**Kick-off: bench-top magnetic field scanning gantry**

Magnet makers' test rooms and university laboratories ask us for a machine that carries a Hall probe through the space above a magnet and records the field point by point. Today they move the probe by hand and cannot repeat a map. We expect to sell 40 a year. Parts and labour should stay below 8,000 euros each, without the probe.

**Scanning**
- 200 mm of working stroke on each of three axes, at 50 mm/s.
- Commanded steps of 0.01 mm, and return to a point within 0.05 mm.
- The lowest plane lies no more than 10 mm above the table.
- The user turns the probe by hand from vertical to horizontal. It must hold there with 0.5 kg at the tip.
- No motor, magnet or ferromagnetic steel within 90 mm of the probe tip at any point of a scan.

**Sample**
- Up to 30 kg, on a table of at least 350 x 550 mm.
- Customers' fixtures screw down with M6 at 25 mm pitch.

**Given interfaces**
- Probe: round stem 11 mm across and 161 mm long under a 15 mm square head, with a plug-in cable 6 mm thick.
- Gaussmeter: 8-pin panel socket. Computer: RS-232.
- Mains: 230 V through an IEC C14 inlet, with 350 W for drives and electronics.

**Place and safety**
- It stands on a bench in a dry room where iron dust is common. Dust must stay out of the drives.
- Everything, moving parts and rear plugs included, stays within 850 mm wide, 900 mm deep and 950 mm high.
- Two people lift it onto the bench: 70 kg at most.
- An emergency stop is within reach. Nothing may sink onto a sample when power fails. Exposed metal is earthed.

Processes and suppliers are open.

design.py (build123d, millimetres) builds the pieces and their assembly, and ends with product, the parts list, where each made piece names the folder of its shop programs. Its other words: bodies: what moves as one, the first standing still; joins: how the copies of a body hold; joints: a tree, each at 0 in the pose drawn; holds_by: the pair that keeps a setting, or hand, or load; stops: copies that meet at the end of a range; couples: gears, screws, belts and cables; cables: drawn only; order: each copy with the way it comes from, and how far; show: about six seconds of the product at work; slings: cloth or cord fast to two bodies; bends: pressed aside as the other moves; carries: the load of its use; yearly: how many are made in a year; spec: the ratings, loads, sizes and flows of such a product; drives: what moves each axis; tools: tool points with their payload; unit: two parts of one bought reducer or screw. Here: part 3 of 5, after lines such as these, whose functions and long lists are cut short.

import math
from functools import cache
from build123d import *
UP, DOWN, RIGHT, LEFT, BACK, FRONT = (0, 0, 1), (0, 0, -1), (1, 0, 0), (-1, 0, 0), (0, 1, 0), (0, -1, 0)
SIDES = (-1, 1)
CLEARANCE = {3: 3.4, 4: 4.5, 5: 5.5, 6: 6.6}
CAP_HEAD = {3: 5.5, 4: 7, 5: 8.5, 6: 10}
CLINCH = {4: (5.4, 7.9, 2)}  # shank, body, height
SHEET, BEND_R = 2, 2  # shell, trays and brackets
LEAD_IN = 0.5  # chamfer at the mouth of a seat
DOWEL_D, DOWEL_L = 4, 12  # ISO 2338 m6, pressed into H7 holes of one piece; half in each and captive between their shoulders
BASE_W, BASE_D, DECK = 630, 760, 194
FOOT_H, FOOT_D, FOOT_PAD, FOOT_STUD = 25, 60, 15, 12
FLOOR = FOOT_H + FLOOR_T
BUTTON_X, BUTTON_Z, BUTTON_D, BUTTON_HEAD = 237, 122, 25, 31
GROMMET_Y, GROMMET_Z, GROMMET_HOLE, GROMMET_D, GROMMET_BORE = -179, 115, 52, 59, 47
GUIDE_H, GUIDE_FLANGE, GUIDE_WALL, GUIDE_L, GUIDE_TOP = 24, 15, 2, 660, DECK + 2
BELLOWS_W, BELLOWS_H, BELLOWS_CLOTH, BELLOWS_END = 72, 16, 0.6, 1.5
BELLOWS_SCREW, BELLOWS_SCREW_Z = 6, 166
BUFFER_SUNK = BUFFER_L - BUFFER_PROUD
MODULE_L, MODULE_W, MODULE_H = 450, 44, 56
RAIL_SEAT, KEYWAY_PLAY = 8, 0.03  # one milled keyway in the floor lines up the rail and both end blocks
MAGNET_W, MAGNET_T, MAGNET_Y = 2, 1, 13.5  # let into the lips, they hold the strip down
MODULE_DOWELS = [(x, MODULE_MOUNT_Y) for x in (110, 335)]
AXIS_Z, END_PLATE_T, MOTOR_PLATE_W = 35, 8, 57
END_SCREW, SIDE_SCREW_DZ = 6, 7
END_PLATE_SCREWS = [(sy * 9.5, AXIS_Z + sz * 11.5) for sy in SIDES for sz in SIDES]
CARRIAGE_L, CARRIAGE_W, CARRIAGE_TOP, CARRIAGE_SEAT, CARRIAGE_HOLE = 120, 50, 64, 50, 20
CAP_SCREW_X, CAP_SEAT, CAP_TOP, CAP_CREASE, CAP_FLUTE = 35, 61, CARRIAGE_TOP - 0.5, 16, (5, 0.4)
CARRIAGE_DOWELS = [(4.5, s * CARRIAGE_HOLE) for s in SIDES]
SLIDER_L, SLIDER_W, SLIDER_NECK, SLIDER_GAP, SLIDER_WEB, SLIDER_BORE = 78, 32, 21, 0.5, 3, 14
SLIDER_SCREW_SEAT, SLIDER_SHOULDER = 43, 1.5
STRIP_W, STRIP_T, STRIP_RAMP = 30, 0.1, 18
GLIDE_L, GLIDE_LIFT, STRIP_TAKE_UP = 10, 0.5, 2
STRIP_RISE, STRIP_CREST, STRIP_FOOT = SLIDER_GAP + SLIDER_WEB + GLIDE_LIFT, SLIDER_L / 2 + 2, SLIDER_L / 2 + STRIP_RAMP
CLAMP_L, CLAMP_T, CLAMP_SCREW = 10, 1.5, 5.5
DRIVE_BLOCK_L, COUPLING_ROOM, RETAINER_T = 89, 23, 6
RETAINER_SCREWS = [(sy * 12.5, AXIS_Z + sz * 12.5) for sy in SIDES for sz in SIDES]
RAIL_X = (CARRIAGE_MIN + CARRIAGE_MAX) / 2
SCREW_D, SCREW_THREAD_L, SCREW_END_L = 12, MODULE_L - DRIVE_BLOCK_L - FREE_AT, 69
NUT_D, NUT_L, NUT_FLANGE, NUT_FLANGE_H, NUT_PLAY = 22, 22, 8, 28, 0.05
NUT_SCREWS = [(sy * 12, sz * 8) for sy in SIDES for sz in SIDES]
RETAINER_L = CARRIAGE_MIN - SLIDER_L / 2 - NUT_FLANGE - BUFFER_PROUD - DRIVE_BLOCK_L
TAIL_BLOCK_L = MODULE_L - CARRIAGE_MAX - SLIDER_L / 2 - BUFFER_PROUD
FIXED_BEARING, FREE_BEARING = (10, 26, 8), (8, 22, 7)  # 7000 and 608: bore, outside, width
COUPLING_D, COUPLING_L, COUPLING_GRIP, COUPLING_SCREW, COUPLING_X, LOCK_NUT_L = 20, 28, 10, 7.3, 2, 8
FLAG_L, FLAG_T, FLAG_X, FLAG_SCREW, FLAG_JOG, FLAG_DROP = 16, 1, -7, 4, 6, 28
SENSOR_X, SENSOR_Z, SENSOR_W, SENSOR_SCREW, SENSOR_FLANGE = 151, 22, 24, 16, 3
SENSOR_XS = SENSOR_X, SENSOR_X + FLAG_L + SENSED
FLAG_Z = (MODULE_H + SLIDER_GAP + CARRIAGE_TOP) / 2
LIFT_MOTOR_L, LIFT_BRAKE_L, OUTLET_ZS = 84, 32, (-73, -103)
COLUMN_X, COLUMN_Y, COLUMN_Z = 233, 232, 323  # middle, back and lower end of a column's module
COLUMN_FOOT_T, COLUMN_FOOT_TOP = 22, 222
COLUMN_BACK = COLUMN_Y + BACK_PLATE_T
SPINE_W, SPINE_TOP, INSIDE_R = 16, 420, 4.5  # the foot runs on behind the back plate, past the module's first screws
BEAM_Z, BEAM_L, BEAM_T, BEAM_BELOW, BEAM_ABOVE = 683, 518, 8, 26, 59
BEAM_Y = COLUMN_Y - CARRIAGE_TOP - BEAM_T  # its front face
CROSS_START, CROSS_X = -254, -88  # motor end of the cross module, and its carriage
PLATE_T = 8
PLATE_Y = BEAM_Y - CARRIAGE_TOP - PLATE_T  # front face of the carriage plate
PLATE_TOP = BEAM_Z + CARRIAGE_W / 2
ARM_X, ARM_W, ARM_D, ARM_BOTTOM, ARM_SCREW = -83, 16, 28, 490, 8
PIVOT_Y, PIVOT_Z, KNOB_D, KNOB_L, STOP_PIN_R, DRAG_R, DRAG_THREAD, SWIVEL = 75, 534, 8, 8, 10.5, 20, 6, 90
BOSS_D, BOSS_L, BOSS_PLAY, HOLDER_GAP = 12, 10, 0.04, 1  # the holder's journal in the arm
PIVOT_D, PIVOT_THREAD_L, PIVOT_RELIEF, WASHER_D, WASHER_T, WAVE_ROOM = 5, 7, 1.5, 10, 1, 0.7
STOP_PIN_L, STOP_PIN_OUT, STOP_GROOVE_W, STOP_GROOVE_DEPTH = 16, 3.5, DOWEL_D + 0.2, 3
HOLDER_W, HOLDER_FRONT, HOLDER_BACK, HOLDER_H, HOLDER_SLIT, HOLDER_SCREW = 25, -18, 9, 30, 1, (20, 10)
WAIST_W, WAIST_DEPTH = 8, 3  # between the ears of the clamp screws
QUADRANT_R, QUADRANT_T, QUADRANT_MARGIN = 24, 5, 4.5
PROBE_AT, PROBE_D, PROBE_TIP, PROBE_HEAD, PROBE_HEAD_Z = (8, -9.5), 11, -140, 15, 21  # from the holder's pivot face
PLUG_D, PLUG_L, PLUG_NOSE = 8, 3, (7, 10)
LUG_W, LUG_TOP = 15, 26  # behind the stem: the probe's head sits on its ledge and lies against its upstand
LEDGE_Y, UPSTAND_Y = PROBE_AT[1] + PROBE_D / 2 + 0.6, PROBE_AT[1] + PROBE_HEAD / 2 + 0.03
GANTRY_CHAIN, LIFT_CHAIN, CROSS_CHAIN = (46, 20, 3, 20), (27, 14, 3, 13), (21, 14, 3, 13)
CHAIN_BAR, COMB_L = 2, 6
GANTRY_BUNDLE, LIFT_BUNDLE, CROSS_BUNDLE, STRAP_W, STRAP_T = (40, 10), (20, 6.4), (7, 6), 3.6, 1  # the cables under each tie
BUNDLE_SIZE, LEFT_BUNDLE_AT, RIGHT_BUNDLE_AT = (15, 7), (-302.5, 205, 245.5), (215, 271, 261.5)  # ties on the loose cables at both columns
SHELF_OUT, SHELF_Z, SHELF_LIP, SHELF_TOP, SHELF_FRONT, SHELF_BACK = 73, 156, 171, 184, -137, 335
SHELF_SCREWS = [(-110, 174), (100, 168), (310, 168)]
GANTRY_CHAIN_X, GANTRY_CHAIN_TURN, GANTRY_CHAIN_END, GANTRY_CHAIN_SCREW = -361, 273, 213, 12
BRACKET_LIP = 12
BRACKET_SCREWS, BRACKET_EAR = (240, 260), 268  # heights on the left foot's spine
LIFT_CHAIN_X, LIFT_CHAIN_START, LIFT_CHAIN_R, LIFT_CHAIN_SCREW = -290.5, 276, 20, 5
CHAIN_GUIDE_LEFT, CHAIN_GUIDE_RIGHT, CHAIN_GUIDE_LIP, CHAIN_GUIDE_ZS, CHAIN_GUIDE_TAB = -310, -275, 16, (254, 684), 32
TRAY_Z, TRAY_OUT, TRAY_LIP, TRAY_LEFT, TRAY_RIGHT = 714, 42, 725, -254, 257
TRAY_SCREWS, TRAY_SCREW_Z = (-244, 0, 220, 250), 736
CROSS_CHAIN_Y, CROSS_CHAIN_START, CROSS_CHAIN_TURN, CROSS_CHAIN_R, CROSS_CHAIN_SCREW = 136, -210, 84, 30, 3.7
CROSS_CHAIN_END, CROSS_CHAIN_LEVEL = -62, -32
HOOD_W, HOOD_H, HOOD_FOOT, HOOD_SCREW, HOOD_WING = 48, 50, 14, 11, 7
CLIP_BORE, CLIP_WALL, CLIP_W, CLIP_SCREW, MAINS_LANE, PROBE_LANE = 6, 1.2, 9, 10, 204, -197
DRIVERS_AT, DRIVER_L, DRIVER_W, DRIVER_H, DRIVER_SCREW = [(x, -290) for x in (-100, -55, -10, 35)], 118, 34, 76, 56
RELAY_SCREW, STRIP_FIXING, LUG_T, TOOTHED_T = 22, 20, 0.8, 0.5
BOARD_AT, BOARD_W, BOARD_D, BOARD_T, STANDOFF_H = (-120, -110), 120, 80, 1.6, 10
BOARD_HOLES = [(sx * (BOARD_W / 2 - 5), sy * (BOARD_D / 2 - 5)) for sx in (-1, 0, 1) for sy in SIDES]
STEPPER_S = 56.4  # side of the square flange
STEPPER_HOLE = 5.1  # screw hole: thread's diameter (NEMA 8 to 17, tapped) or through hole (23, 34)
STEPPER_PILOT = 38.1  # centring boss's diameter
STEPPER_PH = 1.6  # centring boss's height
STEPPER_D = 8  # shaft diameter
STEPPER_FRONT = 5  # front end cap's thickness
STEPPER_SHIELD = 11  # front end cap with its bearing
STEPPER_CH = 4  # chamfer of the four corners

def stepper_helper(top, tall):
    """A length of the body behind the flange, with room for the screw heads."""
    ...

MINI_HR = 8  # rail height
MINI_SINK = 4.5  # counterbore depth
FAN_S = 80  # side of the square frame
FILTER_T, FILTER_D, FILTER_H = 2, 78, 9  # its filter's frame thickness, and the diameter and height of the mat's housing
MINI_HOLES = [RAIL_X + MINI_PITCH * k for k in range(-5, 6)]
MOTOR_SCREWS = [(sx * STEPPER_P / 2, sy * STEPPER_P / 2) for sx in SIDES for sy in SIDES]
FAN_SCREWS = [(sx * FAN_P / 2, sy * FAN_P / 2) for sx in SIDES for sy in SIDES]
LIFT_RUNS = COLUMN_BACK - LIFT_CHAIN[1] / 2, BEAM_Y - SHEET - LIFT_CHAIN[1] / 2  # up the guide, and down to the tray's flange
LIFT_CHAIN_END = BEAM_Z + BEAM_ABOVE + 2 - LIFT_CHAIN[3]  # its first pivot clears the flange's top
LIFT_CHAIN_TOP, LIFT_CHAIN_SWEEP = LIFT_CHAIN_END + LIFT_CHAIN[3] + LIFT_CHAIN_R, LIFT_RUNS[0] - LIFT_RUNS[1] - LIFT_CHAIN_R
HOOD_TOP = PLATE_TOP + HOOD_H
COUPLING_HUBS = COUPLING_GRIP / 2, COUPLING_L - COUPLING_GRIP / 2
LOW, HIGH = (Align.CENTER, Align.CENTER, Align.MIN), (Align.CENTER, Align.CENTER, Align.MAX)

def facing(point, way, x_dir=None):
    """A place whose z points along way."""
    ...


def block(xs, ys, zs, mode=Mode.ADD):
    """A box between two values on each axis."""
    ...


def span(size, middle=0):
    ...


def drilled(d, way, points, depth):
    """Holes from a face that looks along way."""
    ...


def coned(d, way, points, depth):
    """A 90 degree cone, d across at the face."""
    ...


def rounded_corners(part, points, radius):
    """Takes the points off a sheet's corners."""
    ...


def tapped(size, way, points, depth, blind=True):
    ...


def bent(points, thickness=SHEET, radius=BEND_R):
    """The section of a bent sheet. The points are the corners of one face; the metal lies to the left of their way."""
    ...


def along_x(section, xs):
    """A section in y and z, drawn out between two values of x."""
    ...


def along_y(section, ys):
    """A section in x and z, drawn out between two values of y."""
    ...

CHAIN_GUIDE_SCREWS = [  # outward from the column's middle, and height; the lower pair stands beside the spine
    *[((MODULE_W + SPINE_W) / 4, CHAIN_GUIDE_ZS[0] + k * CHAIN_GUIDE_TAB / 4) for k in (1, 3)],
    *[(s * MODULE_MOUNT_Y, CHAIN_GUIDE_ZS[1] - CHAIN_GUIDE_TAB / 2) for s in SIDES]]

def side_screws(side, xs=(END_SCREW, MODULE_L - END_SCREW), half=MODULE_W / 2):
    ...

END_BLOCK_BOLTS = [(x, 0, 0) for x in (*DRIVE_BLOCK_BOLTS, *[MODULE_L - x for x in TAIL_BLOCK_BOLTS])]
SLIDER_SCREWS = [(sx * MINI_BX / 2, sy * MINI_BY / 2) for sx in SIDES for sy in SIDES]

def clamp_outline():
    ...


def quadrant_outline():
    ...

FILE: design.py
def make_probe_holder():
    """A slit clamp on a quadrant, with a boss that turns in the arm. Its origin lies on the pivot, in the face toward the arm."""
    h, (probe_x, probe_y) = HOLDER_H / 2, PROBE_AT
    play = math.degrees((STOP_GROOVE_W - DOWEL_D) / 2 / STOP_PIN_R)
    swing, quadrant, lump = CenterArc((0, 0), STOP_PIN_R, 270 + play, SWIVEL - 2 * play), quadrant_outline(), clamp_outline()
    with BuildPart() as holder:
        along_x(quadrant, (0, QUADRANT_T))
        along_x(lump, (0, HOLDER_W))
        with BuildSketch(Plane.YZ):
            Circle((BOSS_D - BOSS_PLAY) / 2)
        extrude(amount=-BOSS_L)
        with BuildSketch(Plane.YZ):  # the stop pin's groove
            SlotArc(swing, STOP_GROOVE_W)
        extrude(amount=STOP_GROOVE_DEPTH, mode=Mode.SUBTRACT)
        tapped(4, LEFT, [(-BOSS_L, 0, 0)], PIVOT_THREAD_L + 1)
        block((LUG_W, HOLDER_W), (LEDGE_Y, HOLDER_BACK), (h, LUG_TOP), Mode.SUBTRACT)
        block((0, LUG_W), (LEDGE_Y, UPSTAND_Y), (PROBE_HEAD_Z, LUG_TOP), Mode.SUBTRACT)  # the ledge sets the probe's depth, and the upstand squares it to the axes
        block((HOLDER_W - WAIST_DEPTH, HOLDER_W), (HOLDER_FRONT, HOLDER_BACK), span(WAIST_W), Mode.SUBTRACT)
        drilled(PROBE_D + 0.02, UP, [(probe_x, probe_y, h)], h + QUADRANT_R)
        coned(PROBE_D + 0.62, UP, [(probe_x, probe_y, h)], 0.3)
        block((probe_x, HOLDER_W), span(HOLDER_SLIT, probe_y), span(HOLDER_H), Mode.SUBTRACT)
        drilled(CLEARANCE[3], FRONT, [(HOLDER_SCREW[0], HOLDER_FRONT, s * HOLDER_SCREW[1]) for s in SIDES], probe_y - HOLDER_FRONT)
        tapped(3, FRONT, [(HOLDER_SCREW[0], probe_y + HOLDER_SLIT / 2, s * HOLDER_SCREW[1]) for s in SIDES], 9)
    return holder.part


PIVOT_SHANK = ARM_W + HOLDER_GAP - BOSS_L


def make_pivot_knob():
    """Its shoulder seats on the holder's boss at z = 0, with its thread bonded; knob and holder turn together."""
    with BuildPart() as knob:
        with Locations((0, 0, PIVOT_SHANK)):
            Cylinder(KNOB_D / 2, KNOB_L, align=LOW)
        chamfer(knob.edges().filter_by(GeomType.CIRCLE), LEAD_IN)
        Cylinder(PIVOT_D / 2, PIVOT_SHANK, align=LOW)
        Cylinder(1.5, PIVOT_RELIEF, align=HIGH)  # thread relief
        with Locations((0, 0, -PIVOT_RELIEF)):
            Cylinder(2, PIVOT_THREAD_L - PIVOT_RELIEF, align=HIGH)
        chamfer(knob.edges().sort_by(Axis.Z)[0], LEAD_IN)
    return knob.part


# Chain shelf, guide, tray and brackets

GANTRY_CHAIN_HOLES = [(GANTRY_CHAIN_X + s * GANTRY_CHAIN_SCREW, SHELF_FRONT + GANTRY_CHAIN[3] / 2, SHELF_Z + SHEET) for s in SIDES]
BRACKET_HOLES = [(x, GANTRY_CHAIN_END + GANTRY_CHAIN[3] / 2, COLUMN_FOOT_TOP + SHEET) for x, _, _ in GANTRY_CHAIN_HOLES]
LIFT_CHAIN_HOLES = [(LIFT_CHAIN_X + s * LIFT_CHAIN_SCREW, COLUMN_BACK, LIFT_CHAIN_START + LIFT_CHAIN[3] / 2) for s in SIDES]
FLANGE_HOLES = [(x, BEAM_Y - SHEET, LIFT_CHAIN_END + LIFT_CHAIN[3] / 2) for x, _, _ in LIFT_CHAIN_HOLES]
CROSS_CHAIN_HOLES = [(CROSS_CHAIN_START + CROSS_CHAIN[3] / 2, CROSS_CHAIN_Y + s * CROSS_CHAIN_SCREW, TRAY_Z + SHEET) for s in SIDES]
HOOD_HOLES = [(CROSS_CHAIN_END + CROSS_CHAIN[3] / 2, y, HOOD_TOP) for _, y, _ in CROSS_CHAIN_HOLES]
SHELF_AT, CHAIN_BRACKET_AT, CHAIN_GUIDE_AT = Vector(-BASE_W / 2, 0, SHELF_Z), Vector(-COLUMN_X, COLUMN_BACK, COLUMN_FOOT_TOP), Vector(-COLUMN_X, COLUMN_BACK, 0)
TRAY_AT, HOOD_AT = Vector(0, BEAM_Y, TRAY_Z), Vector(CROSS_X, PLATE_Y, PLATE_TOP)


def less(points, origin):
    return [Vector(p) - origin for p in points]

def make_chain_shelf():
    with BuildPart() as shelf:
        along_y(bent([(-SHELF_OUT, SHELF_LIP - SHELF_Z), (-SHELF_OUT, 0), (0, 0), (0, SHELF_TOP - SHELF_Z)]), (SHELF_FRONT, SHELF_BACK))
        fillet(shelf.edges().filter_by(Axis.X).group_by(Axis.Z)[-1], 3)
        drilled(CLEARANCE[4], RIGHT, [(0, y, z - SHELF_Z) for y, z in SHELF_SCREWS], SHEET)
        drilled(CLEARANCE[3], UP, less(GANTRY_CHAIN_HOLES, SHELF_AT), SHEET)
    return shelf.part


def make_chain_bracket():
    """A channel that rests on the left foot's shoulder, with a seat for the gantry chain's moving end. Its rear lip ends in an ear on the foot's spine."""
    left, right = GANTRY_CHAIN_X - GANTRY_CHAIN[0] / 2 - 5 + COLUMN_X, GANTRY_CHAIN_X + GANTRY_CHAIN[0] / 2 + 4 + COLUMN_X
    front, back, end, bend = GANTRY_CHAIN_END - COLUMN_BACK, COLUMN_FOOT_T + SHEET, -SPINE_W / 2 - INSIDE_R, BEND_R + SHEET + 1
    ear = BRACKET_EAR - COLUMN_FOOT_TOP
    with BuildPart() as bracket:
        along_y(bent([(left, BRACKET_LIP), (left, 0), (right, 0)]), (front, back))
        along_x(bent([(1, BRACKET_LIP), (1, 0), (back, 0), (back, BRACKET_LIP)]), (right + SHEET, end))
        block((right, right + SHEET), (1 + bend, back - bend), (0, SHEET))
        with BuildSketch(Plane.XZ.offset(-back)) as outline:
            Polygon((end - 5, bend), (SPINE_W / 2, bend), (SPINE_W / 2, ear), (-SPINE_W / 2, ear), (end - 5, BRACKET_LIP), align=None)
            fillet([outline.vertices().sort_by_distance(corner)[0] for corner in ((SPINE_W / 2, bend), (SPINE_W / 2, ear), (-SPINE_W / 2, ear))], 3)
        extrude(amount=SHEET)
        rounded_corners(bracket, [(left + SHEET / 2, y, BRACKET_LIP) for y in (front, back)], 3)
        drilled(CLEARANCE[4], BACK, [(0, back, z - COLUMN_FOOT_TOP) for z in BRACKET_SCREWS], SHEET)
        drilled(CLEARANCE[3], UP, less(BRACKET_HOLES, CHAIN_BRACKET_AT), SHEET)
    return bracket.part


def make_chain_guide():
    left, right, (low, high) = CHAIN_GUIDE_LEFT + COLUMN_X, CHAIN_GUIDE_RIGHT + COLUMN_X, CHAIN_GUIDE_ZS
    with BuildPart() as guide:
        extrude(Plane.XY.offset(low) * bent([(MODULE_W / 2 - 2, SHEET), (left, SHEET), (left, -CHAIN_GUIDE_LIP)]), amount=high - low, dir=UP)
        with BuildSketch(Plane.XZ):
            with Locations((right, (low + high) / 2)):
                RectangleRounded(100, high - low - 2 * CHAIN_GUIDE_TAB, 4, align=(Align.MIN, Align.CENTER))
        extrude(amount=-SHEET, mode=Mode.SUBTRACT)
        block((-SPINE_W / 2 - 0.5, MODULE_W / 2), (0, SHEET), (low, low + CHAIN_GUIDE_TAB), Mode.SUBTRACT)  # the lower tab ends at the spine
        rounded_corners(guide, [(left + SHEET / 2, -CHAIN_GUIDE_LIP, z) for z in CHAIN_GUIDE_ZS], 3)
        drilled(CLEARANCE[4], FRONT, [(-x, 0, z) for x, z in CHAIN_GUIDE_SCREWS], SHEET)
        drilled(CLEARANCE[3], FRONT, less(LIFT_CHAIN_HOLES, CHAIN_GUIDE_AT), SHEET)
    return guide.part


def make_chain_tray():
    """The cross chain lies in it; its flange runs on to the left and carries the lift chain's moving end."""
    top, lip, low, end = BEAM_Z + BEAM_ABOVE - TRAY_Z, TRAY_LIP - TRAY_Z, BEND_R + SHEET + 1, LIFT_CHAIN_X - LIFT_CHAIN[0] / 2 - 1
    with BuildPart() as tray:
        along_x(bent([(-TRAY_OUT, lip), (-TRAY_OUT, 0), (0, 0), (0, top)]), (TRAY_LEFT, TRAY_RIGHT))
        block((end, TRAY_LEFT), (-SHEET, 0), (low, top))
        rounded_corners(tray, [*[(x, SHEET / 2 - TRAY_OUT, lip) for x in (TRAY_LEFT, TRAY_RIGHT)], *[(x, -SHEET / 2, z) for x, z in ((end, low), (end, top), (TRAY_RIGHT, top))]], 3)
        drilled(CLEARANCE[4], BACK, [(x, 0, TRAY_SCREW_Z - TRAY_Z) for x in TRAY_SCREWS], SHEET)
        drilled(CLEARANCE[3], UP, less(CROSS_CHAIN_HOLES, TRAY_AT), SHEET)
        drilled(CLEARANCE[3], FRONT, less(FLANGE_HOLES, TRAY_AT), SHEET)
    return tray.part


def make_carriage_bracket():
    """Stands on the carriage plate and carries the cross chain's moving end."""
    near, far = CROSS_CHAIN_Y - PLATE_Y - 14, CROSS_CHAIN_Y - PLATE_Y + 14
    right, flat = CROSS_CHAIN_LEVEL - CROSS_X, HOOD_FOOT + BEND_R + 2
    with BuildPart() as bracket:
        along_x(bent([(0, 0), (HOOD_FOOT, 0), (HOOD_FOOT, HOOD_H - SHEET), (flat, HOOD_H - SHEET)]), span(HOOD_W))
        with BuildSketch(Plane.XY.offset(HOOD_H)):
            Polygon((-HOOD_W / 2, flat), (HOOD_W / 2, flat), (right, near), (right, far), (HOOD_W / 4, far), (-HOOD_W / 2 - HOOD_WING, flat + 2), align=None)
        extrude(amount=-SHEET)
        rounded_corners(bracket, [(right, y, HOOD_H - SHEET / 2) for y in (near, far)], 3)
        drilled(CLEARANCE[3], UP, [(s * HOOD_SCREW, PLATE_T / 2, SHEET) for s in SIDES], SHEET)
        drilled(CLEARANCE[3], UP, less(HOOD_HOLES, HOOD_AT), SHEET)
    return bracket.part


def make_controller_board():
    with BuildPart() as board:
        Box(BOARD_W, BOARD_D, BOARD_T, align=LOW)
        drilled(3.2, UP, [(x, y, BOARD_T) for x, y in BOARD_HOLES], BOARD_T)
    return board.part


# Bought parts

def rod(d, z0, z1, mode=Mode.ADD):
    with Locations((0, 0, (z0 + z1) / 2)):
        Cylinder(d / 2, abs(z1 - z0), mode=mode)


def hexagon(flats, z0, z1, mode=Mode.ADD):
    with BuildSketch(Plane.XY.offset(z0)) as section:
        RegularPolygon(flats / 2, 6, major_radius=False)
    extrude(section.sketch, amount=z1 - z0, mode=mode)


def ring(bore, d, height):
    with BuildPart() as part:
        rod(d, 0, height)
        rod(bore, 0, height, Mode.SUBTRACT)
    return part.part


def nut(size, flats, height):
    with BuildPart() as part:
        hexagon(flats, 0, height)
        rod(size, 0, height, Mode.SUBTRACT)
    return part.part


def lock_nut(bearing, flats):
    """Its collar bears on the inner ring alone."""
    with BuildPart() as part:
        rod(bearing[0] + 4.5, 0, 2)
        hexagon(flats, 2, LOCK_NUT_L)
        rod(bearing[0], 0, LOCK_NUT_L, Mode.SUBTRACT)
    return part.part


def make_toothed_washer():
    with BuildPart() as washer:
        add(ring(4.3, 8, TOOTHED_T))
        with PolarLocations(4, 9):
            Box(1.8, 1, 4 * TOOTHED_T, mode=Mode.SUBTRACT)
    return washer.part


def dowel(d, length):
    with BuildPart() as pin:
        rod(d, 0, length)
        chamfer(pin.edges().filter_by(GeomType.CIRCLE), 0.1 * d)
    return pin.part


@cache
def cap_screw(size, length):
    with BuildPart() as screw:
        rod(CAP_HEAD[size], 0, size)
        chamfer(screw.edges().sort_by(Axis.Z)[-1], 0.1 * size)
        rod(size, -length, 0)
        hexagon({3: 2.5, 4: 3, 5: 4, 6: 5}[size], size / 2, size, Mode.SUBTRACT)
    return screw.part


@cache
def button_screw(size, length):
    r, h = 0.95 * size, 0.55 * size
    with BuildPart() as screw:
        with BuildSketch(Plane.XZ):
            with BuildLine():
                Polyline((0.4 * r, h), (0, h), (0, -length), (size / 2, -length), (size / 2, 0), (r, 0), (r, 0.15 * h))
                RadiusArc((0.4 * r, h), (r, 0.15 * h), 1.2 * r)
            make_face()
        revolve()
        hexagon({3: 2, 4: 2.5}[size], 0.35 * h, h, Mode.SUBTRACT)
    return screw.part


@cache
def sunk_screw(size, length):
    with BuildPart() as screw:
        Cone(size / 2, 1.12 * size, 0.62 * size, align=HIGH)
        rod(size, -length, 0)
        hexagon({3: 2, 4: 2.5, 5: 3, 6: 4}[size], -0.45 * size, 0, Mode.SUBTRACT)
    return screw.part


def make_clinch_nut():
    shank, body, height = CLINCH[4]
    with BuildPart() as part:
        rod(body, 0, height)
        rod(shank, -0.9, 0)
        rod(4, -0.9, height, Mode.SUBTRACT)
    return part.part


def inner_ring(bore, d, width):
    return ring(bore, bore + 0.32 * (d - bore), width)


def outer_ring(bore, d, width):
    """With its balls and seals."""
    with BuildPart() as part:
        add(ring(bore + 0.32 * (d - bore) + 0.1, d, width))
        for z in (0, width):
            rod(d - 0.3 * (d - bore), z - 0.3, z + 0.3, Mode.SUBTRACT)
    return part.part


def circlip(shaft, thickness):
    """DIN 471, in its groove."""
    with BuildPart() as clip:
        with BuildSketch():
            Circle(shaft / 2 + 1.4)
            with Locations([(s * 2.1, -shaft / 2 - 1.3) for s in SIDES]):
                Circle(1.4)
                Circle(0.6, mode=Mode.SUBTRACT)
            Circle(shaft / 2 - 0.2, mode=Mode.SUBTRACT)
            Rectangle(1.8, shaft, align=(Align.CENTER, Align.MAX), mode=Mode.SUBTRACT)
        extrude(amount=thickness)
    return clip.part


def ball_screw(d, thread, end, fixed, free, clip):
    """z = 0 is the shoulder for the fixed bearings; the lock nut's thread and the drive end lie below. A key in the tail holds it while that nut is tightened."""
    journal, tail = 2 * fixed[2] + LOCK_NUT_L + 2, thread + free[2] + clip + 2
    with BuildPart() as screw:
        rod(d, 0, thread)
        rod(fixed[0], -journal, 0)
        rod(fixed[0] - 2, -end, -journal)
        rod(free[0], thread, thread + free[2])
        rod(free[0] - 0.4, thread + free[2], thread + free[2] + clip + 0.1)
        rod(free[0], thread + free[2] + clip + 0.1, tail)
        ends = screw.edges().filter_by(GeomType.CIRCLE).sort_by(Axis.Z)
        chamfer([ends[0], ends[-1]], LEAD_IN)
        hexagon(free[0] / 2, tail - 5, tail, Mode.SUBTRACT)
    return screw.part


def ball_nut(screw, d, length, flange, across, flats, holes, size):
    """The flange seats at z = 0."""
    with BuildPart() as part:
        rod(across, -flange, 0)
        Box(across, flats, 2 * flange, mode=Mode.INTERSECT)
        rod(d, 0, length)
        rod(screw + 0.4, -flange, length, Mode.SUBTRACT)
        drilled(CLEARANCE[size], UP, [(x, y, 0) for x, y in holes], flange)
    return part.part


def make_ball_nut():
    with BuildPart() as part:
        add(ball_nut(SCREW_D, NUT_D, NUT_L, NUT_FLANGE, 36, NUT_FLANGE_H, NUT_SCREWS, 3))
        Box(SLIDER_W, 2 * NUT_FLANGE_H, 4 * NUT_L, mode=Mode.INTERSECT)
    return part.part


def coupling(screw_end):
    """Two clamp hubs and a spider. The motor's shaft enters at z = 0."""
    with BuildPart() as part:
        rod(COUPLING_D, 0, COUPLING_GRIP)
        rod(COUPLING_D - 2, COUPLING_GRIP, COUPLING_L - COUPLING_GRIP)
        rod(COUPLING_D, COUPLING_L - COUPLING_GRIP, COUPLING_L)
        rod(STEPPER_D, 0, COUPLING_GRIP + 2, Mode.SUBTRACT)
        rod(screw_end, COUPLING_L - COUPLING_GRIP - 2, COUPLING_L, Mode.SUBTRACT)
        for z in COUPLING_HUBS:
            block((0, COUPLING_D), span(0.8), span(COUPLING_GRIP, z), Mode.SUBTRACT)  # slit
            drilled(4.5, BACK, [(COUPLING_SCREW, COUPLING_D / 2, z)], 6)  # clamp screw
    return part.part


def screw_head(d):
    """A pan head with a cross recess, as on a bought unit."""
    with BuildPart() as head:
        rod(d, 0, 0.35 * d)
        fillet(head.edges().sort_by(Axis.Z)[-1], 0.2 * d)
        with PolarLocations(0, 2, angular_range=180):
            block(span(0.6 * d), span(0.15 * d), (0.15 * d, d), Mode.SUBTRACT)
    return head.part


def make_lift_motor_case():
    with BuildPart() as case:
        block(span(STEPPER_S), span(STEPPER_S), (-STEPPER_FRONT, 0))
        chamfer(case.edges().filter_by(Axis.Z), STEPPER_CH / 2)
        add(stepper_helper(-STEPPER_FRONT, LIFT_MOTOR_L - STEPPER_FRONT))
        rod(STEPPER_PILOT, 0, STEPPER_PH)
        drilled(STEPPER_D + 0.2, UP, [(0, 0, STEPPER_PH)], STEPPER_PH + STEPPER_FRONT - 1)
        drilled(STEPPER_HOLE, UP, [(x, y, 0) for x, y in MOTOR_SCREWS], STEPPER_FRONT)
        for s in SIDES:  # recesses in the flange's edge
            block(span(9, s * 16), (STEPPER_S / 2 - 2, STEPPER_S / 2), (-2.5, 0), Mode.SUBTRACT)
        for z in (-STEPPER_SHIELD, -LIFT_MOTOR_L + 10):  # seams of the end shields
            for s in SIDES:
                block(span(STEPPER_S), span(0.8, s * STEPPER_S / 2), span(0.6, z), Mode.SUBTRACT)
                block(span(0.8, s * STEPPER_S / 2), span(STEPPER_S), span(0.6, z), Mode.SUBTRACT)
        add(motor_outlet(OUTLET_ZS[0]))
    return case.part


def motor_outlet(z):
    """A screwed-on hood from which a lead leaves toward the shaft end."""
    with BuildPart() as hood:
        block((STEPPER_S / 2 - 1, STEPPER_S / 2 + 10), span(24), span(16, z))
        fillet(hood.edges().filter_by(Axis.Z).group_by(Axis.X)[-1], 4)
        drilled(6.5, RIGHT, [(STEPPER_S / 2 + 10, 0, z)], 2)
        with Locations(facing((STEPPER_S / 2 + 8, 0, z), RIGHT)):
            add(screw_head(5))
    return hood.part


def make_lift_motor_brake():
    with BuildPart() as housing:
        add(stepper_helper(-LIFT_MOTOR_L, LIFT_BRAKE_L))
        add(motor_outlet(OUTLET_ZS[1]))
        with Locations(facing((0, STEPPER_S / 2, -LIFT_MOTOR_L - 8), BACK)):
            Cone(7, 5.5, 1.2, align=LOW)  # plug over the encoder's screw
        heads = [(sx * 15, sy * (STEPPER_S / 2 - 2.5), -LIFT_MOTOR_L - LIFT_BRAKE_L) for sx in SIDES for sy in SIDES]
        drilled(6, DOWN, heads, 4)
        with Locations(*[facing(Vector(p) + (0, 0, 4), DOWN) for p in heads]):
            add(screw_head(4.5))
    return housing.part


def make_limit_sensor():
    """Its flange lies on a face that looks to -y; the fork opens toward +z."""
    gap = CARRIAGE_W / 2 - MODULE_W / 2 + FLAG_JOG - FLAG_T / 2
    with BuildPart() as sensor:
        block(span(2 * SENSOR_SCREW + 7), (-SENSOR_FLANGE, 0), span(8))
        block(span(SENSOR_W), (-gap - 7, 0), (-6, 8))
        with Locations(*[facing((s * (SENSOR_W / 2 - 3), -gap - 4.5, 8), UP) for s in SIDES]):
            add(screw_head(3.5))
        with Locations((0, -gap - 7, 4)):
            Sphere(1.5)  # signal lamp
        for s in SIDES:
            block(span(6), span(4.5, -gap + s * 4.75), (8, 17))
        drilled(CLEARANCE[3], BACK, [(s * SENSOR_SCREW, 0, 0) for s in SIDES], SENSOR_FLANGE)
    return sensor.part


def sealing_strip(carriage):
    """Flat on the lips, and lifted over the slider. Slots at the tail take up its stretch."""
    line = [(END_SCREW - CLAMP_L / 2, 0), (carriage - STRIP_FOOT, 0), (carriage - STRIP_CREST, STRIP_RISE), (carriage + STRIP_CREST, STRIP_RISE), (carriage + STRIP_FOOT, 0), (MODULE_L - END_SCREW + CLAMP_L / 2, 0)]
    with BuildPart() as strip:
        with BuildSketch(Plane.XZ):
            Polygon(*line, *[(x, z + STRIP_T) for x, z in line[::-1]], align=None)
        extrude(amount=STRIP_W / 2, both=True)
        drilled(CLEARANCE[3], UP, [(END_SCREW, s * CLAMP_SCREW, STRIP_T) for s in SIDES], STRIP_T)
        with BuildSketch():
            with Locations([(MODULE_L - END_SCREW, s * CLAMP_SCREW) for s in SIDES]):
                SlotCenterToCenter(STRIP_TAKE_UP, CLEARANCE[3])
        extrude(amount=STRIP_T, mode=Mode.SUBTRACT)
    return strip.part


def make_magnet_strip():
    with BuildPart() as magnet:
        block((0, MODULE_L), span(MAGNET_W), (-MAGNET_T, 0))
    return magnet.part


def bellows(length, pleats):
    """From y = 0 to length, with a stiff end frame and a screw tab at each end. z = 0 is the height of the screws."""
    low = GUIDE_TOP - GUIDE_H + GUIDE_WALL + 0.5 - BELLOWS_SCREW_Z
    step = (length - 2 * BELLOWS_END) / (2 * pleats)
    line = [(BELLOWS_END + k * step, low + BELLOWS_H * (k % 2)) for k in range(2 * pleats + 1)]
    thick = BELLOWS_CLOTH * min(math.hypot(step, BELLOWS_H) / step, 3.5)
    with BuildPart() as cover:
        with BuildSketch(Plane.YZ):
            Polygon(*line, *[(y, z + thick) for y, z in line[::-1]], align=None)
        extrude(amount=BELLOWS_W / 2, both=True)
        for ys in ((0, BELLOWS_END), (length - BELLOWS_END, length)):
            block(span(BELLOWS_W), ys, (low, low + BELLOWS_H + 1))
            block(span(4 * BELLOWS_SCREW), ys, (-5, low))
            drilled(CLEARANCE[4], BACK, [(s * BELLOWS_SCREW, ys[1], 0) for s in SIDES], BELLOWS_END)
    return cover.part


def chain_ends(path):
    """A place at each end: x points out of the chain, and y toward the plate that carries it."""
    return [Location(path @ t, (0, 0, math.degrees(math.atan2(way.Y, way.X)))) for t, way in ((0, -(path % 0)), (1, path % 1))]


def cable_tie(size, bundle):
    """Round the cables and an end link's comb."""
    low, high = -bundle[1] / 2, size[1] / 2 - STRAP_T - 0.2
    with BuildPart() as tie:
        with BuildSketch(Plane.YZ.offset((COMB_L - STRAP_W) / 2)):
            with Locations(((low + high) / 2, 0)):
                RectangleRounded(high - low + 2 * STRAP_T, bundle[0] + 2 * STRAP_T, 1.5)
                RectangleRounded(high - low, bundle[0], 0.5, mode=Mode.SUBTRACT)
        extrude(amount=STRAP_W)
        block(span(STRAP_W + 2, COMB_L / 2), (low - 4, low), span(5))  # ratchet
    return tie.part


def make_bundle_tie():
    """The cables run along z."""
    with BuildPart() as tie:
        with BuildSketch():
            SlotOverall(BUNDLE_SIZE[0] + 2 * STRAP_T, BUNDLE_SIZE[1] + 2 * STRAP_T)
            SlotOverall(*BUNDLE_SIZE, mode=Mode.SUBTRACT)
        extrude(amount=STRAP_W / 2, both=True)
        block(span(5), (BUNDLE_SIZE[1] / 2, BUNDLE_SIZE[1] / 2 + 4), span(STRAP_W + 2))  # ratchet
    return tie.part


def cable_chain(size, path, screw, bundle):
    """Links along a path in x and y, with their width along z. The end links are open; each has a bar to screw down and a comb for a cable tie."""
    width, height, wall, pitch = size
    count = round((path.length - 2 * pitch) / pitch)
    joints = [path.position_at(0), *[path.position_at((pitch + k * (path.length - 2 * pitch) / count) / path.length) for k in range(count + 1)], path.position_at(1)]
    links = [Location((a + b) / 2, (0, 0, math.degrees(math.atan2((b - a).Y, (b - a).X)))) for a, b in zip(joints, joints[1:])]
    bar = height / 2 - CHAIN_BAR / 2
    with BuildSketch() as cheeks:
        with Locations(links):
            Rectangle(pitch - 2.4, height)
        with Locations(joints[1:-1]):
            Circle(0.42 * height)
    with BuildSketch() as eyes:
        with Locations(joints[1:-1]):
            Circle(0.36 * height)
            Circle(0.14 * height, mode=Mode.SUBTRACT)
    with BuildSketch() as bars:
        with Locations([place * Pos(0, s * bar) for place in links[1:-1] for s in SIDES]):
            Rectangle(0.55 * pitch, CHAIN_BAR)
    with BuildPart() as seat_bar:
        block(span(pitch - 2.4, -pitch / 2), span(CHAIN_BAR, bar), span(width - 2 * wall))
        block((-2.2, COMB_L), (bundle[1] / 2, height / 2 - STRAP_T - 0.2), span(bundle[0] - 1))
        drilled(CLEARANCE[3], BACK, [(-pitch / 2, height / 2, s * screw) for s in SIDES], CHAIN_BAR)
    plates = [extrude(Plane.XY.offset(s * z) * outline.sketch, amount=thick, dir=(0, 0, s)) for s in SIDES for outline, z, thick in ((cheeks, width / 2 - wall, wall - 0.7), (eyes, width / 2 - 0.7, 0.7))]
    crossbars = [extrude(bars.sketch, amount=width - 2 * wall, dir=UP).moved(Pos(Z=wall - width / 2)), *[end * seat_bar.part for end in chain_ends(path)]]
    with BuildPart() as chain:
        add([*plates, *crossbars])
    return chain.part


GANTRY_RUNS = SHELF_Z + SHEET + GANTRY_CHAIN[1] / 2, COLUMN_FOOT_TOP + SHEET + GANTRY_CHAIN[1] / 2
GANTRY_CHAIN_R = (GANTRY_RUNS[1] - GANTRY_RUNS[0]) / 2
CROSS_RUNS = TRAY_Z + SHEET + CROSS_CHAIN[1] / 2, HOOD_TOP + CROSS_CHAIN[1] / 2
CROSS_SLOPE = 10  # of the cross chain's cambered upper run


def gantry_chain_path():
    with BuildLine() as path:
        run = Line((SHELF_FRONT, GANTRY_RUNS[0]), (GANTRY_CHAIN_TURN, GANTRY_RUNS[0]))
        turn = JernArc(run @ 1, run % 1, GANTRY_CHAIN_R, 180)
        Line(turn @ 1, (GANTRY_CHAIN_END, GANTRY_RUNS[1]))
    return path.wire()


def lift_chain_path():
    """With the beam near its top the loop is drawn tight at the front; lower down it opens to a half circle."""
    with BuildLine() as path:
        run = Line((LIFT_RUNS[0], LIFT_CHAIN_START), (LIFT_RUNS[0], LIFT_CHAIN_TOP - LIFT_CHAIN_SWEEP))
        sweep = JernArc(run @ 1, run % 1, LIFT_CHAIN_SWEEP, 90)
        turn = JernArc(sweep @ 1, sweep % 1, LIFT_CHAIN_R, 90)
        Line(turn @ 1, (LIFT_RUNS[1], LIFT_CHAIN_END))
    return path.wire()


def cross_chain_path():
    with BuildLine() as path:
        run = Line((CROSS_CHAIN_START, CROSS_RUNS[0]), (CROSS_CHAIN_TURN, CROSS_RUNS[0]))
        turn = JernArc(run @ 1, run % 1, CROSS_CHAIN_R, 180 + CROSS_SLOPE)
        slope = PolarLine(turn @ 1, ((turn @ 1).Y - CROSS_RUNS[1]) / math.sin(math.radians(CROSS_SLOPE)), 180 + CROSS_SLOPE)
        Line(slope @ 1, (CROSS_CHAIN_END, CROSS_RUNS[1]))
    return path.wire()


def make_gantry_chain():
    return cable_chain(GANTRY_CHAIN, gantry_chain_path(), GANTRY_CHAIN_SCREW, GANTRY_BUNDLE)


def make_lift_chain():
    return cable_chain(LIFT_CHAIN, lift_chain_path(), LIFT_CHAIN_SCREW, LIFT_BUNDLE)


def make_cross_chain():
    return cable_chain(CROSS_CHAIN, cross_chain_path(), CROSS_CHAIN_SCREW, CROSS_BUNDLE)


def make_probe():
    with BuildPart() as probe:
        with BuildSketch(Plane.XY.offset(PROBE_HEAD_Z)):
            RectangleRounded(PROBE_HEAD, PROBE_HEAD, 2)
        extrude(amount=PROBE_HEAD)
        rod(PROBE_D, PROBE_TIP, PROBE_HEAD_Z)
        chamfer(probe.edges().sort_by(Axis.Z)[0], LEAD_IN)
        drilled(PLUG_NOSE[0], UP, [(0, 0, PROBE_HEAD_Z + PROBE_HEAD)], PLUG_NOSE[1])  # socket for its cable
    return probe.part


def make_probe_plug():
    """Its collar sits on the probe's head at z = 0. The probe comes off without its cable."""
    with BuildPart() as plug:
        rod(PLUG_D, 0, PLUG_L)
        chamfer(plug.edges().sort_by(Axis.Z)[-1], LEAD_IN)
        rod(PLUG_NOSE[0], LEAD_IN - PLUG_NOSE[1], 0)
    return plug.part


def make_drag_screw():
    """Its nylon tip bears at z = 0."""
    with BuildPart() as screw:
        rod(4, 0, 1.5)
        rod(DRAG_THREAD, 1.5, 16)
        hexagon(3, 13, 16, Mode.SUBTRACT)
    return screw.part


def make_levelling_foot():
    with BuildPart() as foot:
        Cone(FOOT_D / 2, FOOT_D / 2 - 5, FOOT_PAD, align=LOW)
        rod(FOOT_STUD, FOOT_PAD, FOOT_PAD + 35)
    return foot.part


def make_grommet():
    with BuildPart() as grommet:
        rod(GROMMET_D, -SHEET - 3, 3)
        rod(GROMMET_BORE, -SHEET - 3, 3, Mode.SUBTRACT)
        fillet(grommet.edges().filter_by(GeomType.CIRCLE), 2)
        rod(GROMMET_D, -SHEET, 0, Mode.SUBTRACT)
        with Locations((0, 0, -SHEET)):
            add(ring(GROMMET_BORE, GROMMET_HOLE, SHEET))
    return grommet.part


def make_fan_filter():
    """Its frame lies on the rear wall under the fan's screws. The grille clips off, so that the mat is changed from outside."""
    with BuildPart() as part:
        with BuildSketch():
            RectangleRounded(FAN_S, FAN_S, 3)
        extrude(amount=FILTER_T)
        rod(FILTER_D, 0, FILTER_H)
        for y in range(-24, 25, 8):
            block(span(50), span(4, y), (FILTER_H - 1.5, FILTER_H), Mode.SUBTRACT)
        drilled(CLEARANCE[4], UP, [(x, y, FILTER_T) for x, y in FAN_SCREWS], FILTER_T)
    return part.part


def make_power_button():
    with BuildPart() as button:
        rod(BUTTON_HEAD, 0, 2.5)
        chamfer(button.edges().sort_by(Axis.Z)[-1], 1.8)
        rod(23, 1.5, 2.5, Mode.SUBTRACT)
        rod(20, 0, 2.6)
        rod(BUTTON_D, -16, 0)
        rod(20, -28, -16)
        for s in SIDES:
            block(span(0.6, s * 5.5), span(2.8), (-35, -28))
        block(span(2.8), span(0.6, -7), (-35, -28))  # earth
    return button.part


def make_driver():
    """Standing on its edge, with its plugs on top."""
    with BuildPart() as driver:
        Box(DRIVER_W, DRIVER_L, 3, align=LOW)
        Box(DRIVER_W, DRIVER_L - 14, DRIVER_H, align=LOW)
        for z in range(10, DRIVER_H - 4, 7):  # heat sink
            block((DRIVER_W / 2 - 8, DRIVER_W / 2), span(DRIVER_L), (z, z + 4), Mode.SUBTRACT)
        for y, length in ((-32, 32), (3, 22), (34, 28)):  # motor and supply, encoder, step signals
            block(span(10, -4), span(length, y), (DRIVER_H, DRIVER_H + 10))
        drilled(CLEARANCE[4], UP, [(0, s * DRIVER_SCREW, 3) for s in SIDES], 3)
    return driver.part


def make_stop_relay():
    with BuildPart() as relay:
        Box(2 * RELAY_SCREW + 10, 12, 2, align=LOW)
        Box(33, 28, 28, align=LOW)
        with Locations((0, 0, 28)):
            with GridLocations(20, 14, 2, 2):
                Box(6.3, 0.8, 9, align=LOW)
        drilled(CLEARANCE[4], UP, [(s * RELAY_SCREW, 0, 2) for s in SIDES], 2)
    return relay.part


def make_standoff():
    with BuildPart() as standoff:
        hexagon(5.5, 0, STANDOFF_H)
        rod(3, -6, 0)
        rod(3, STANDOFF_H - 6, STANDOFF_H, Mode.SUBTRACT)
    return standoff.part


def cable_clip(bore, screw):
    """The cable runs along y over the origin; the screw's tab points to +x."""
    r = bore / 2 + CLIP_WALL
    with BuildPart() as clip:
        with Locations(facing((0, 0, r), BACK)):
            Cylinder(r, CLIP_W)
        block((0, screw + 5), span(CLIP_W), (0, 2 * CLIP_WALL))
        drilled(bore, BACK, [(0, CLIP_W / 2, r)], CLIP_W)
        drilled(CLEARANCE[4], DOWN, [(screw, 0, 0)], 2 * CLIP_WALL)
    return clip.part


def make_earth_lug():
    with BuildPart() as lug:
        add(ring(4.3, 8.5, LUG_T))
        block((3, 9), span(4), (0, LUG_T))
        with Locations(facing((8, 0, 2.45), RIGHT)):
            Cylinder(2.45, 10.5, align=LOW)
    return lug.part


# Where each copy sits, on which body, and when it goes in.
# The screws and nuts of the drives, the moving links, the chains and the fan go in with medium thread-locker.

PLACES, BODIES, JOINS = {}, {"base": []}, []
WORLD = Location()
SCREW_NAMES = {"cap": "Cap screw", "button": "Button screw", "sunk": "Countersunk screw"}


def fit(piece, body, *places):
    """Notes copies of a piece and gives their names."""
    names = [f"{piece}-{len(PLACES.get(piece, [])) + k + 1}" for k in range(len(places))]
    PLACES.setdefault(piece, []).extend(places)
    BODIES.setdefault(body, []).extend(names)
    return names


def turned(way, frame):
    return [round(v, 4) for v in (frame * Pos(*way)).position - frame.position]


def put(names, way, travel, frame=WORLD, **words):
    return {"put": names, "from": turned(way, frame), "travel": travel, **words}


def led(names, *path):
    """A step whose way out is several straight moves."""
    return {"put": names, "path": [list(move) for move in path]}


def first(names):
    return {"put": names}


def group(name, steps, way, travel, frame=WORLD):
    return [{"group": name, "steps": steps}, put(["@" + name], way, travel, frame)]


def screws(kind, size, length, body, way, points, frame=WORLD, sunk=0):
    """A step that drives screws into a face that looks along way."""
    names = fit(f"{SCREW_NAMES[kind]} M{size}x{length}", body, *[frame * facing(Vector(p) - Vector(way) * sunk, way) for p in points])
    return put(names, way, length + sunk + 2, frame)


def bolted(length, body, way, points, grip, under, size=3, *aside):
    """Button screws with nuts. The heads lie grip above the points, the nuts under below them; aside is the way out of a hemmed-in nut."""
    away = -Vector(way)
    nuts = fit(f"Nut M{size}", body, *[facing(Vector(p) + away * under, away) for p in points])
    return [screws("button", size, length, body, way, points, sunk=-grip) | {"travel": length + 2}, led(nuts, away * 5, *aside) if aside else put(nuts, away, 8)]


def join(a, b, how):
    JOINS.extend([x, y, how] for x in a for y in b)


def dowels(into, body, way, points, frame=WORLD):
    """A step that presses dowels half way into a face that looks along way."""
    names = fit("Dowel", body, *[frame * facing(Vector(p) - Vector(way) * DOWEL_L / 2, way) for p in points])
    join(names, into, "press")
    return put(names, way, DOWEL_L, frame)


def bearings(name, fixed, turning, shaft, *places):
    """Each bearing's outer ring stays with its housing; the inner ring turns with the screw."""
    pairs = [(fit(f"{name} outer ring", fixed, at), fit(f"{name} inner ring", turning, at)) for at in places]
    for _, inner in pairs:  # a k5 fit on the ground journal, drawn at its nominal size
        join(inner, shaft, "press")
    return [outer + inner for outer, inner in pairs]


def unit(body, at, *pieces):
    return [name for piece in pieces for name in fit(piece, body, at)]


def stepper(fixed, turning, at):
    return unit(fixed, at, "Stepper end caps", "Stepper stator", "Stepper lead cover") + fit("Stepper shaft", turning, at)


def lift_motor(fixed, turning, at):
    return fit("Lift motor", fixed, at) + fit("Lift motor brake and encoder", fixed, at) + fit("Lift motor shaft", turning, at)


def limit_sensors(body, frame, xs):
    sensors = fit("Limit sensor", body, *[frame * Pos(x, 0, 0) for x in xs])
    return [put(sensors, FRONT, 20, frame), screws("button", 3, 8, body, FRONT, [(x + s * SENSOR_SCREW, -SENSOR_FLANGE, 0) for x in xs for s in SIDES], frame)]


def limit_flag(body, frame):
    return [put(fit("Flag", body, frame), UP, 12, frame), screws("button", 3, 6, body, FRONT, [(s * FLAG_SCREW, -FLAG_T, 0) for s in SIDES], frame)]


AXES = {}  # for each screw: the copies that its joint, drive and stops name

def module(name, frame, fixed, moving, carriage, motor, strip):
    """The steps that build one screw module on the bench."""
    turning, c = f"{name} screw", frame * Pos(carriage, 0, 0)
    shoulder, nut_face, tail = DRIVE_BLOCK_L, carriage - SLIDER_L / 2, MODULE_L - TAIL_BLOCK_L
    free = shoulder + SCREW_THREAD_L

    def axial(x, way=RIGHT):
        return frame * facing((x, 0, AXIS_Z), way, BACK)

    body, rail = fit("Module body", fixed, frame), fit("Module rail", fixed, frame * Pos(RAIL_X, 0, RAIL_SEAT))
    screw, ball_nut = fit("Module ball screw", turning, axial(shoulder)), fit("Module ball nut", moving, axial(nut_face))
    runner = fit("Module rail block", moving, c * Pos(0, 0, RAIL_SEAT))
    holder, tail_block = fit("Retainer", fixed, axial(shoulder)), fit("Tail block", fixed, frame * Location((MODULE_L, 0, 0), (0, 0, 180)))
    buffers = fit("Module buffer", fixed, axial(shoulder + RETAINER_L - BUFFER_SUNK), axial(tail + BUFFER_SUNK, LEFT))
    pair = bearings("Bearing 7000", fixed, turning, screw, *[axial(shoulder - k * FIXED_BEARING[2]) for k in (2, 1)])
    floating = bearings("Bearing 608", fixed, turning, screw, axial(free))
    clutch = fit("Module coupling", turning, axial(COUPLING_X))
    drive = motor(fixed, turning, axial(-END_PLATE_T))
    band = fit(strip, fixed, frame * Pos(0, 0, MODULE_H))
    slider = fit("Slider", moving, c)
    caps = fit("Carriage cap", moving, c, c * Rot(0, 0, 180))
    magnets = fit("Magnet strip", fixed, *[frame * Pos(0, s * MAGNET_Y, MODULE_H) for s in SIDES])
    join(magnets, body, "glue")
    join(buffers[:1], holder, "press"), join(buffers[1:], tail_block, "press"), join(clutch, screw + drive[-1:], "clamp")
    AXES[name] = dict(screw=screw[0], nut=ball_nut[0], buffers=buffers, ends=ball_nut + slider, motor=[drive[0], drive[-1]], strip=band[0], lifters=slider + caps, at=list(axial(0).position), axis=turned(RIGHT, frame))
    return [
        first(body), put(magnets, UP, 10, frame), put(rail, UP, 60, frame),
        screws("cap", 3, 10, fixed, UP, [(x, 0, RAIL_SEAT + MINI_HR - MINI_SINK) for x in MINI_HOLES], frame) | {"travel": 60},
        *group(f"{name} slider", [  # its block runs over onto the rail from a transfer rail laid in the keyway
            first(slider), put(runner, DOWN, 20, frame),
            screws("cap", 3, 25, moving, UP, [(x, y, SLIDER_SCREW_SEAT) for x, y in SLIDER_SCREWS], c) | {"travel": 50},
            put(screw + ball_nut, LEFT, MODULE_L, frame),
            screws("cap", 3, 16, moving, LEFT, [(nut_face - NUT_FLANGE, y, AXIS_Z + z) for y, z in NUT_SCREWS], frame),
        ], RIGHT, MODULE_L, frame),
        *group(f"{name} drive block", [
            first(fit("Drive block", fixed, frame)), *[put(rings, RIGHT, 20, frame) for rings in pair], put(holder, RIGHT, 10, frame),
            screws("sunk", 3, 12, fixed, RIGHT, [(shoulder + RETAINER_T, y, z) for y, z in RETAINER_SCREWS], frame),
            put(buffers[:1], RIGHT, 10, frame),
        ], LEFT, 125, frame),
        *group(f"{name} tail block", [first(tail_block), put(buffers[1:], LEFT, 10, frame)], RIGHT, 50, frame),
        screws("sunk", 4, 16, fixed, DOWN, END_BLOCK_BOLTS, frame),
        *[screws("sunk", 3, 10, fixed, (0, side, 0), side_screws(side), frame) for side in SIDES],
        put(floating[0], RIGHT, 20, frame), put(fit("Circlip 8", turning, axial(free + FREE_BEARING[2] + 0.05)), RIGHT, 10, frame),
        put(fit("Lock nut M10", turning, axial(shoulder - 2 * FIXED_BEARING[2], LEFT)), LEFT, 80, frame),
        put(fit("Tail plate", fixed, frame * facing((MODULE_L, 0, 0), RIGHT, BACK)), RIGHT, 10, frame),
        screws("cap", 3, 10, fixed, RIGHT, [(MODULE_L + END_PLATE_T, y, z) for y, z in END_PLATE_SCREWS], frame, 4),
        put(fit("Motor plate", fixed, frame * facing((0, 0, 0), LEFT, FRONT)), LEFT, 10, frame),
        screws("sunk", 3, 12, fixed, LEFT, [(2 - END_PLATE_T, y, z) for y, z in END_PLATE_SCREWS], frame),
        *group(f"{name} motor", [first(drive), put(clutch, RIGHT, 15, frame)], LEFT, 45, frame),
        screws("cap", 5, 12, fixed, LEFT, [(-END_PLATE_T - STEPPER_FRONT, y, AXIS_Z + z) for y, z in MOTOR_SCREWS], frame),
        put(caps, UP, 15, frame),
        screws("sunk", 3, 6, moving, UP, [(sx * CAP_SCREW_X, sy * CARRIAGE_HOLE, CAP_TOP) for sx in SIDES for sy in SIDES], c),
        {"put": band, "in_place": "threaded"},
        put(fit("Strip clamp", fixed, *[frame * Pos(x, 0, MODULE_H + STRIP_T) for x in (END_SCREW, MODULE_L - END_SCREW)]), UP, 15, frame),
        screws("button", 3, 8, fixed, UP, [(x, s * CLAMP_SCREW, MODULE_H + STRIP_T + CLAMP_T) for x in (END_SCREW, MODULE_L - END_SCREW) for s in SIDES], frame),
        *limit_sensors(fixed, frame * Pos(0, -MODULE_W / 2, SENSOR_Z), SENSOR_XS),
        *limit_flag(moving, c * Pos(FLAG_X, -CARRIAGE_W / 2, FLAG_Z)),
        dowels(body, fixed, DOWN, [(x, y, 0) for x, y in MODULE_DOWELS], frame),
        *([] if name == "right lift" else [dowels(slider, moving, UP, [(x, y, CARRIAGE_TOP) for x, y in CARRIAGE_DOWELS], c)]),
    ]


def at_height(points, z):
    return [(x, y, z) for x, y in points]


def on_floor(points):
    return [Pos(x, y, FLOOR) for x, y in points]
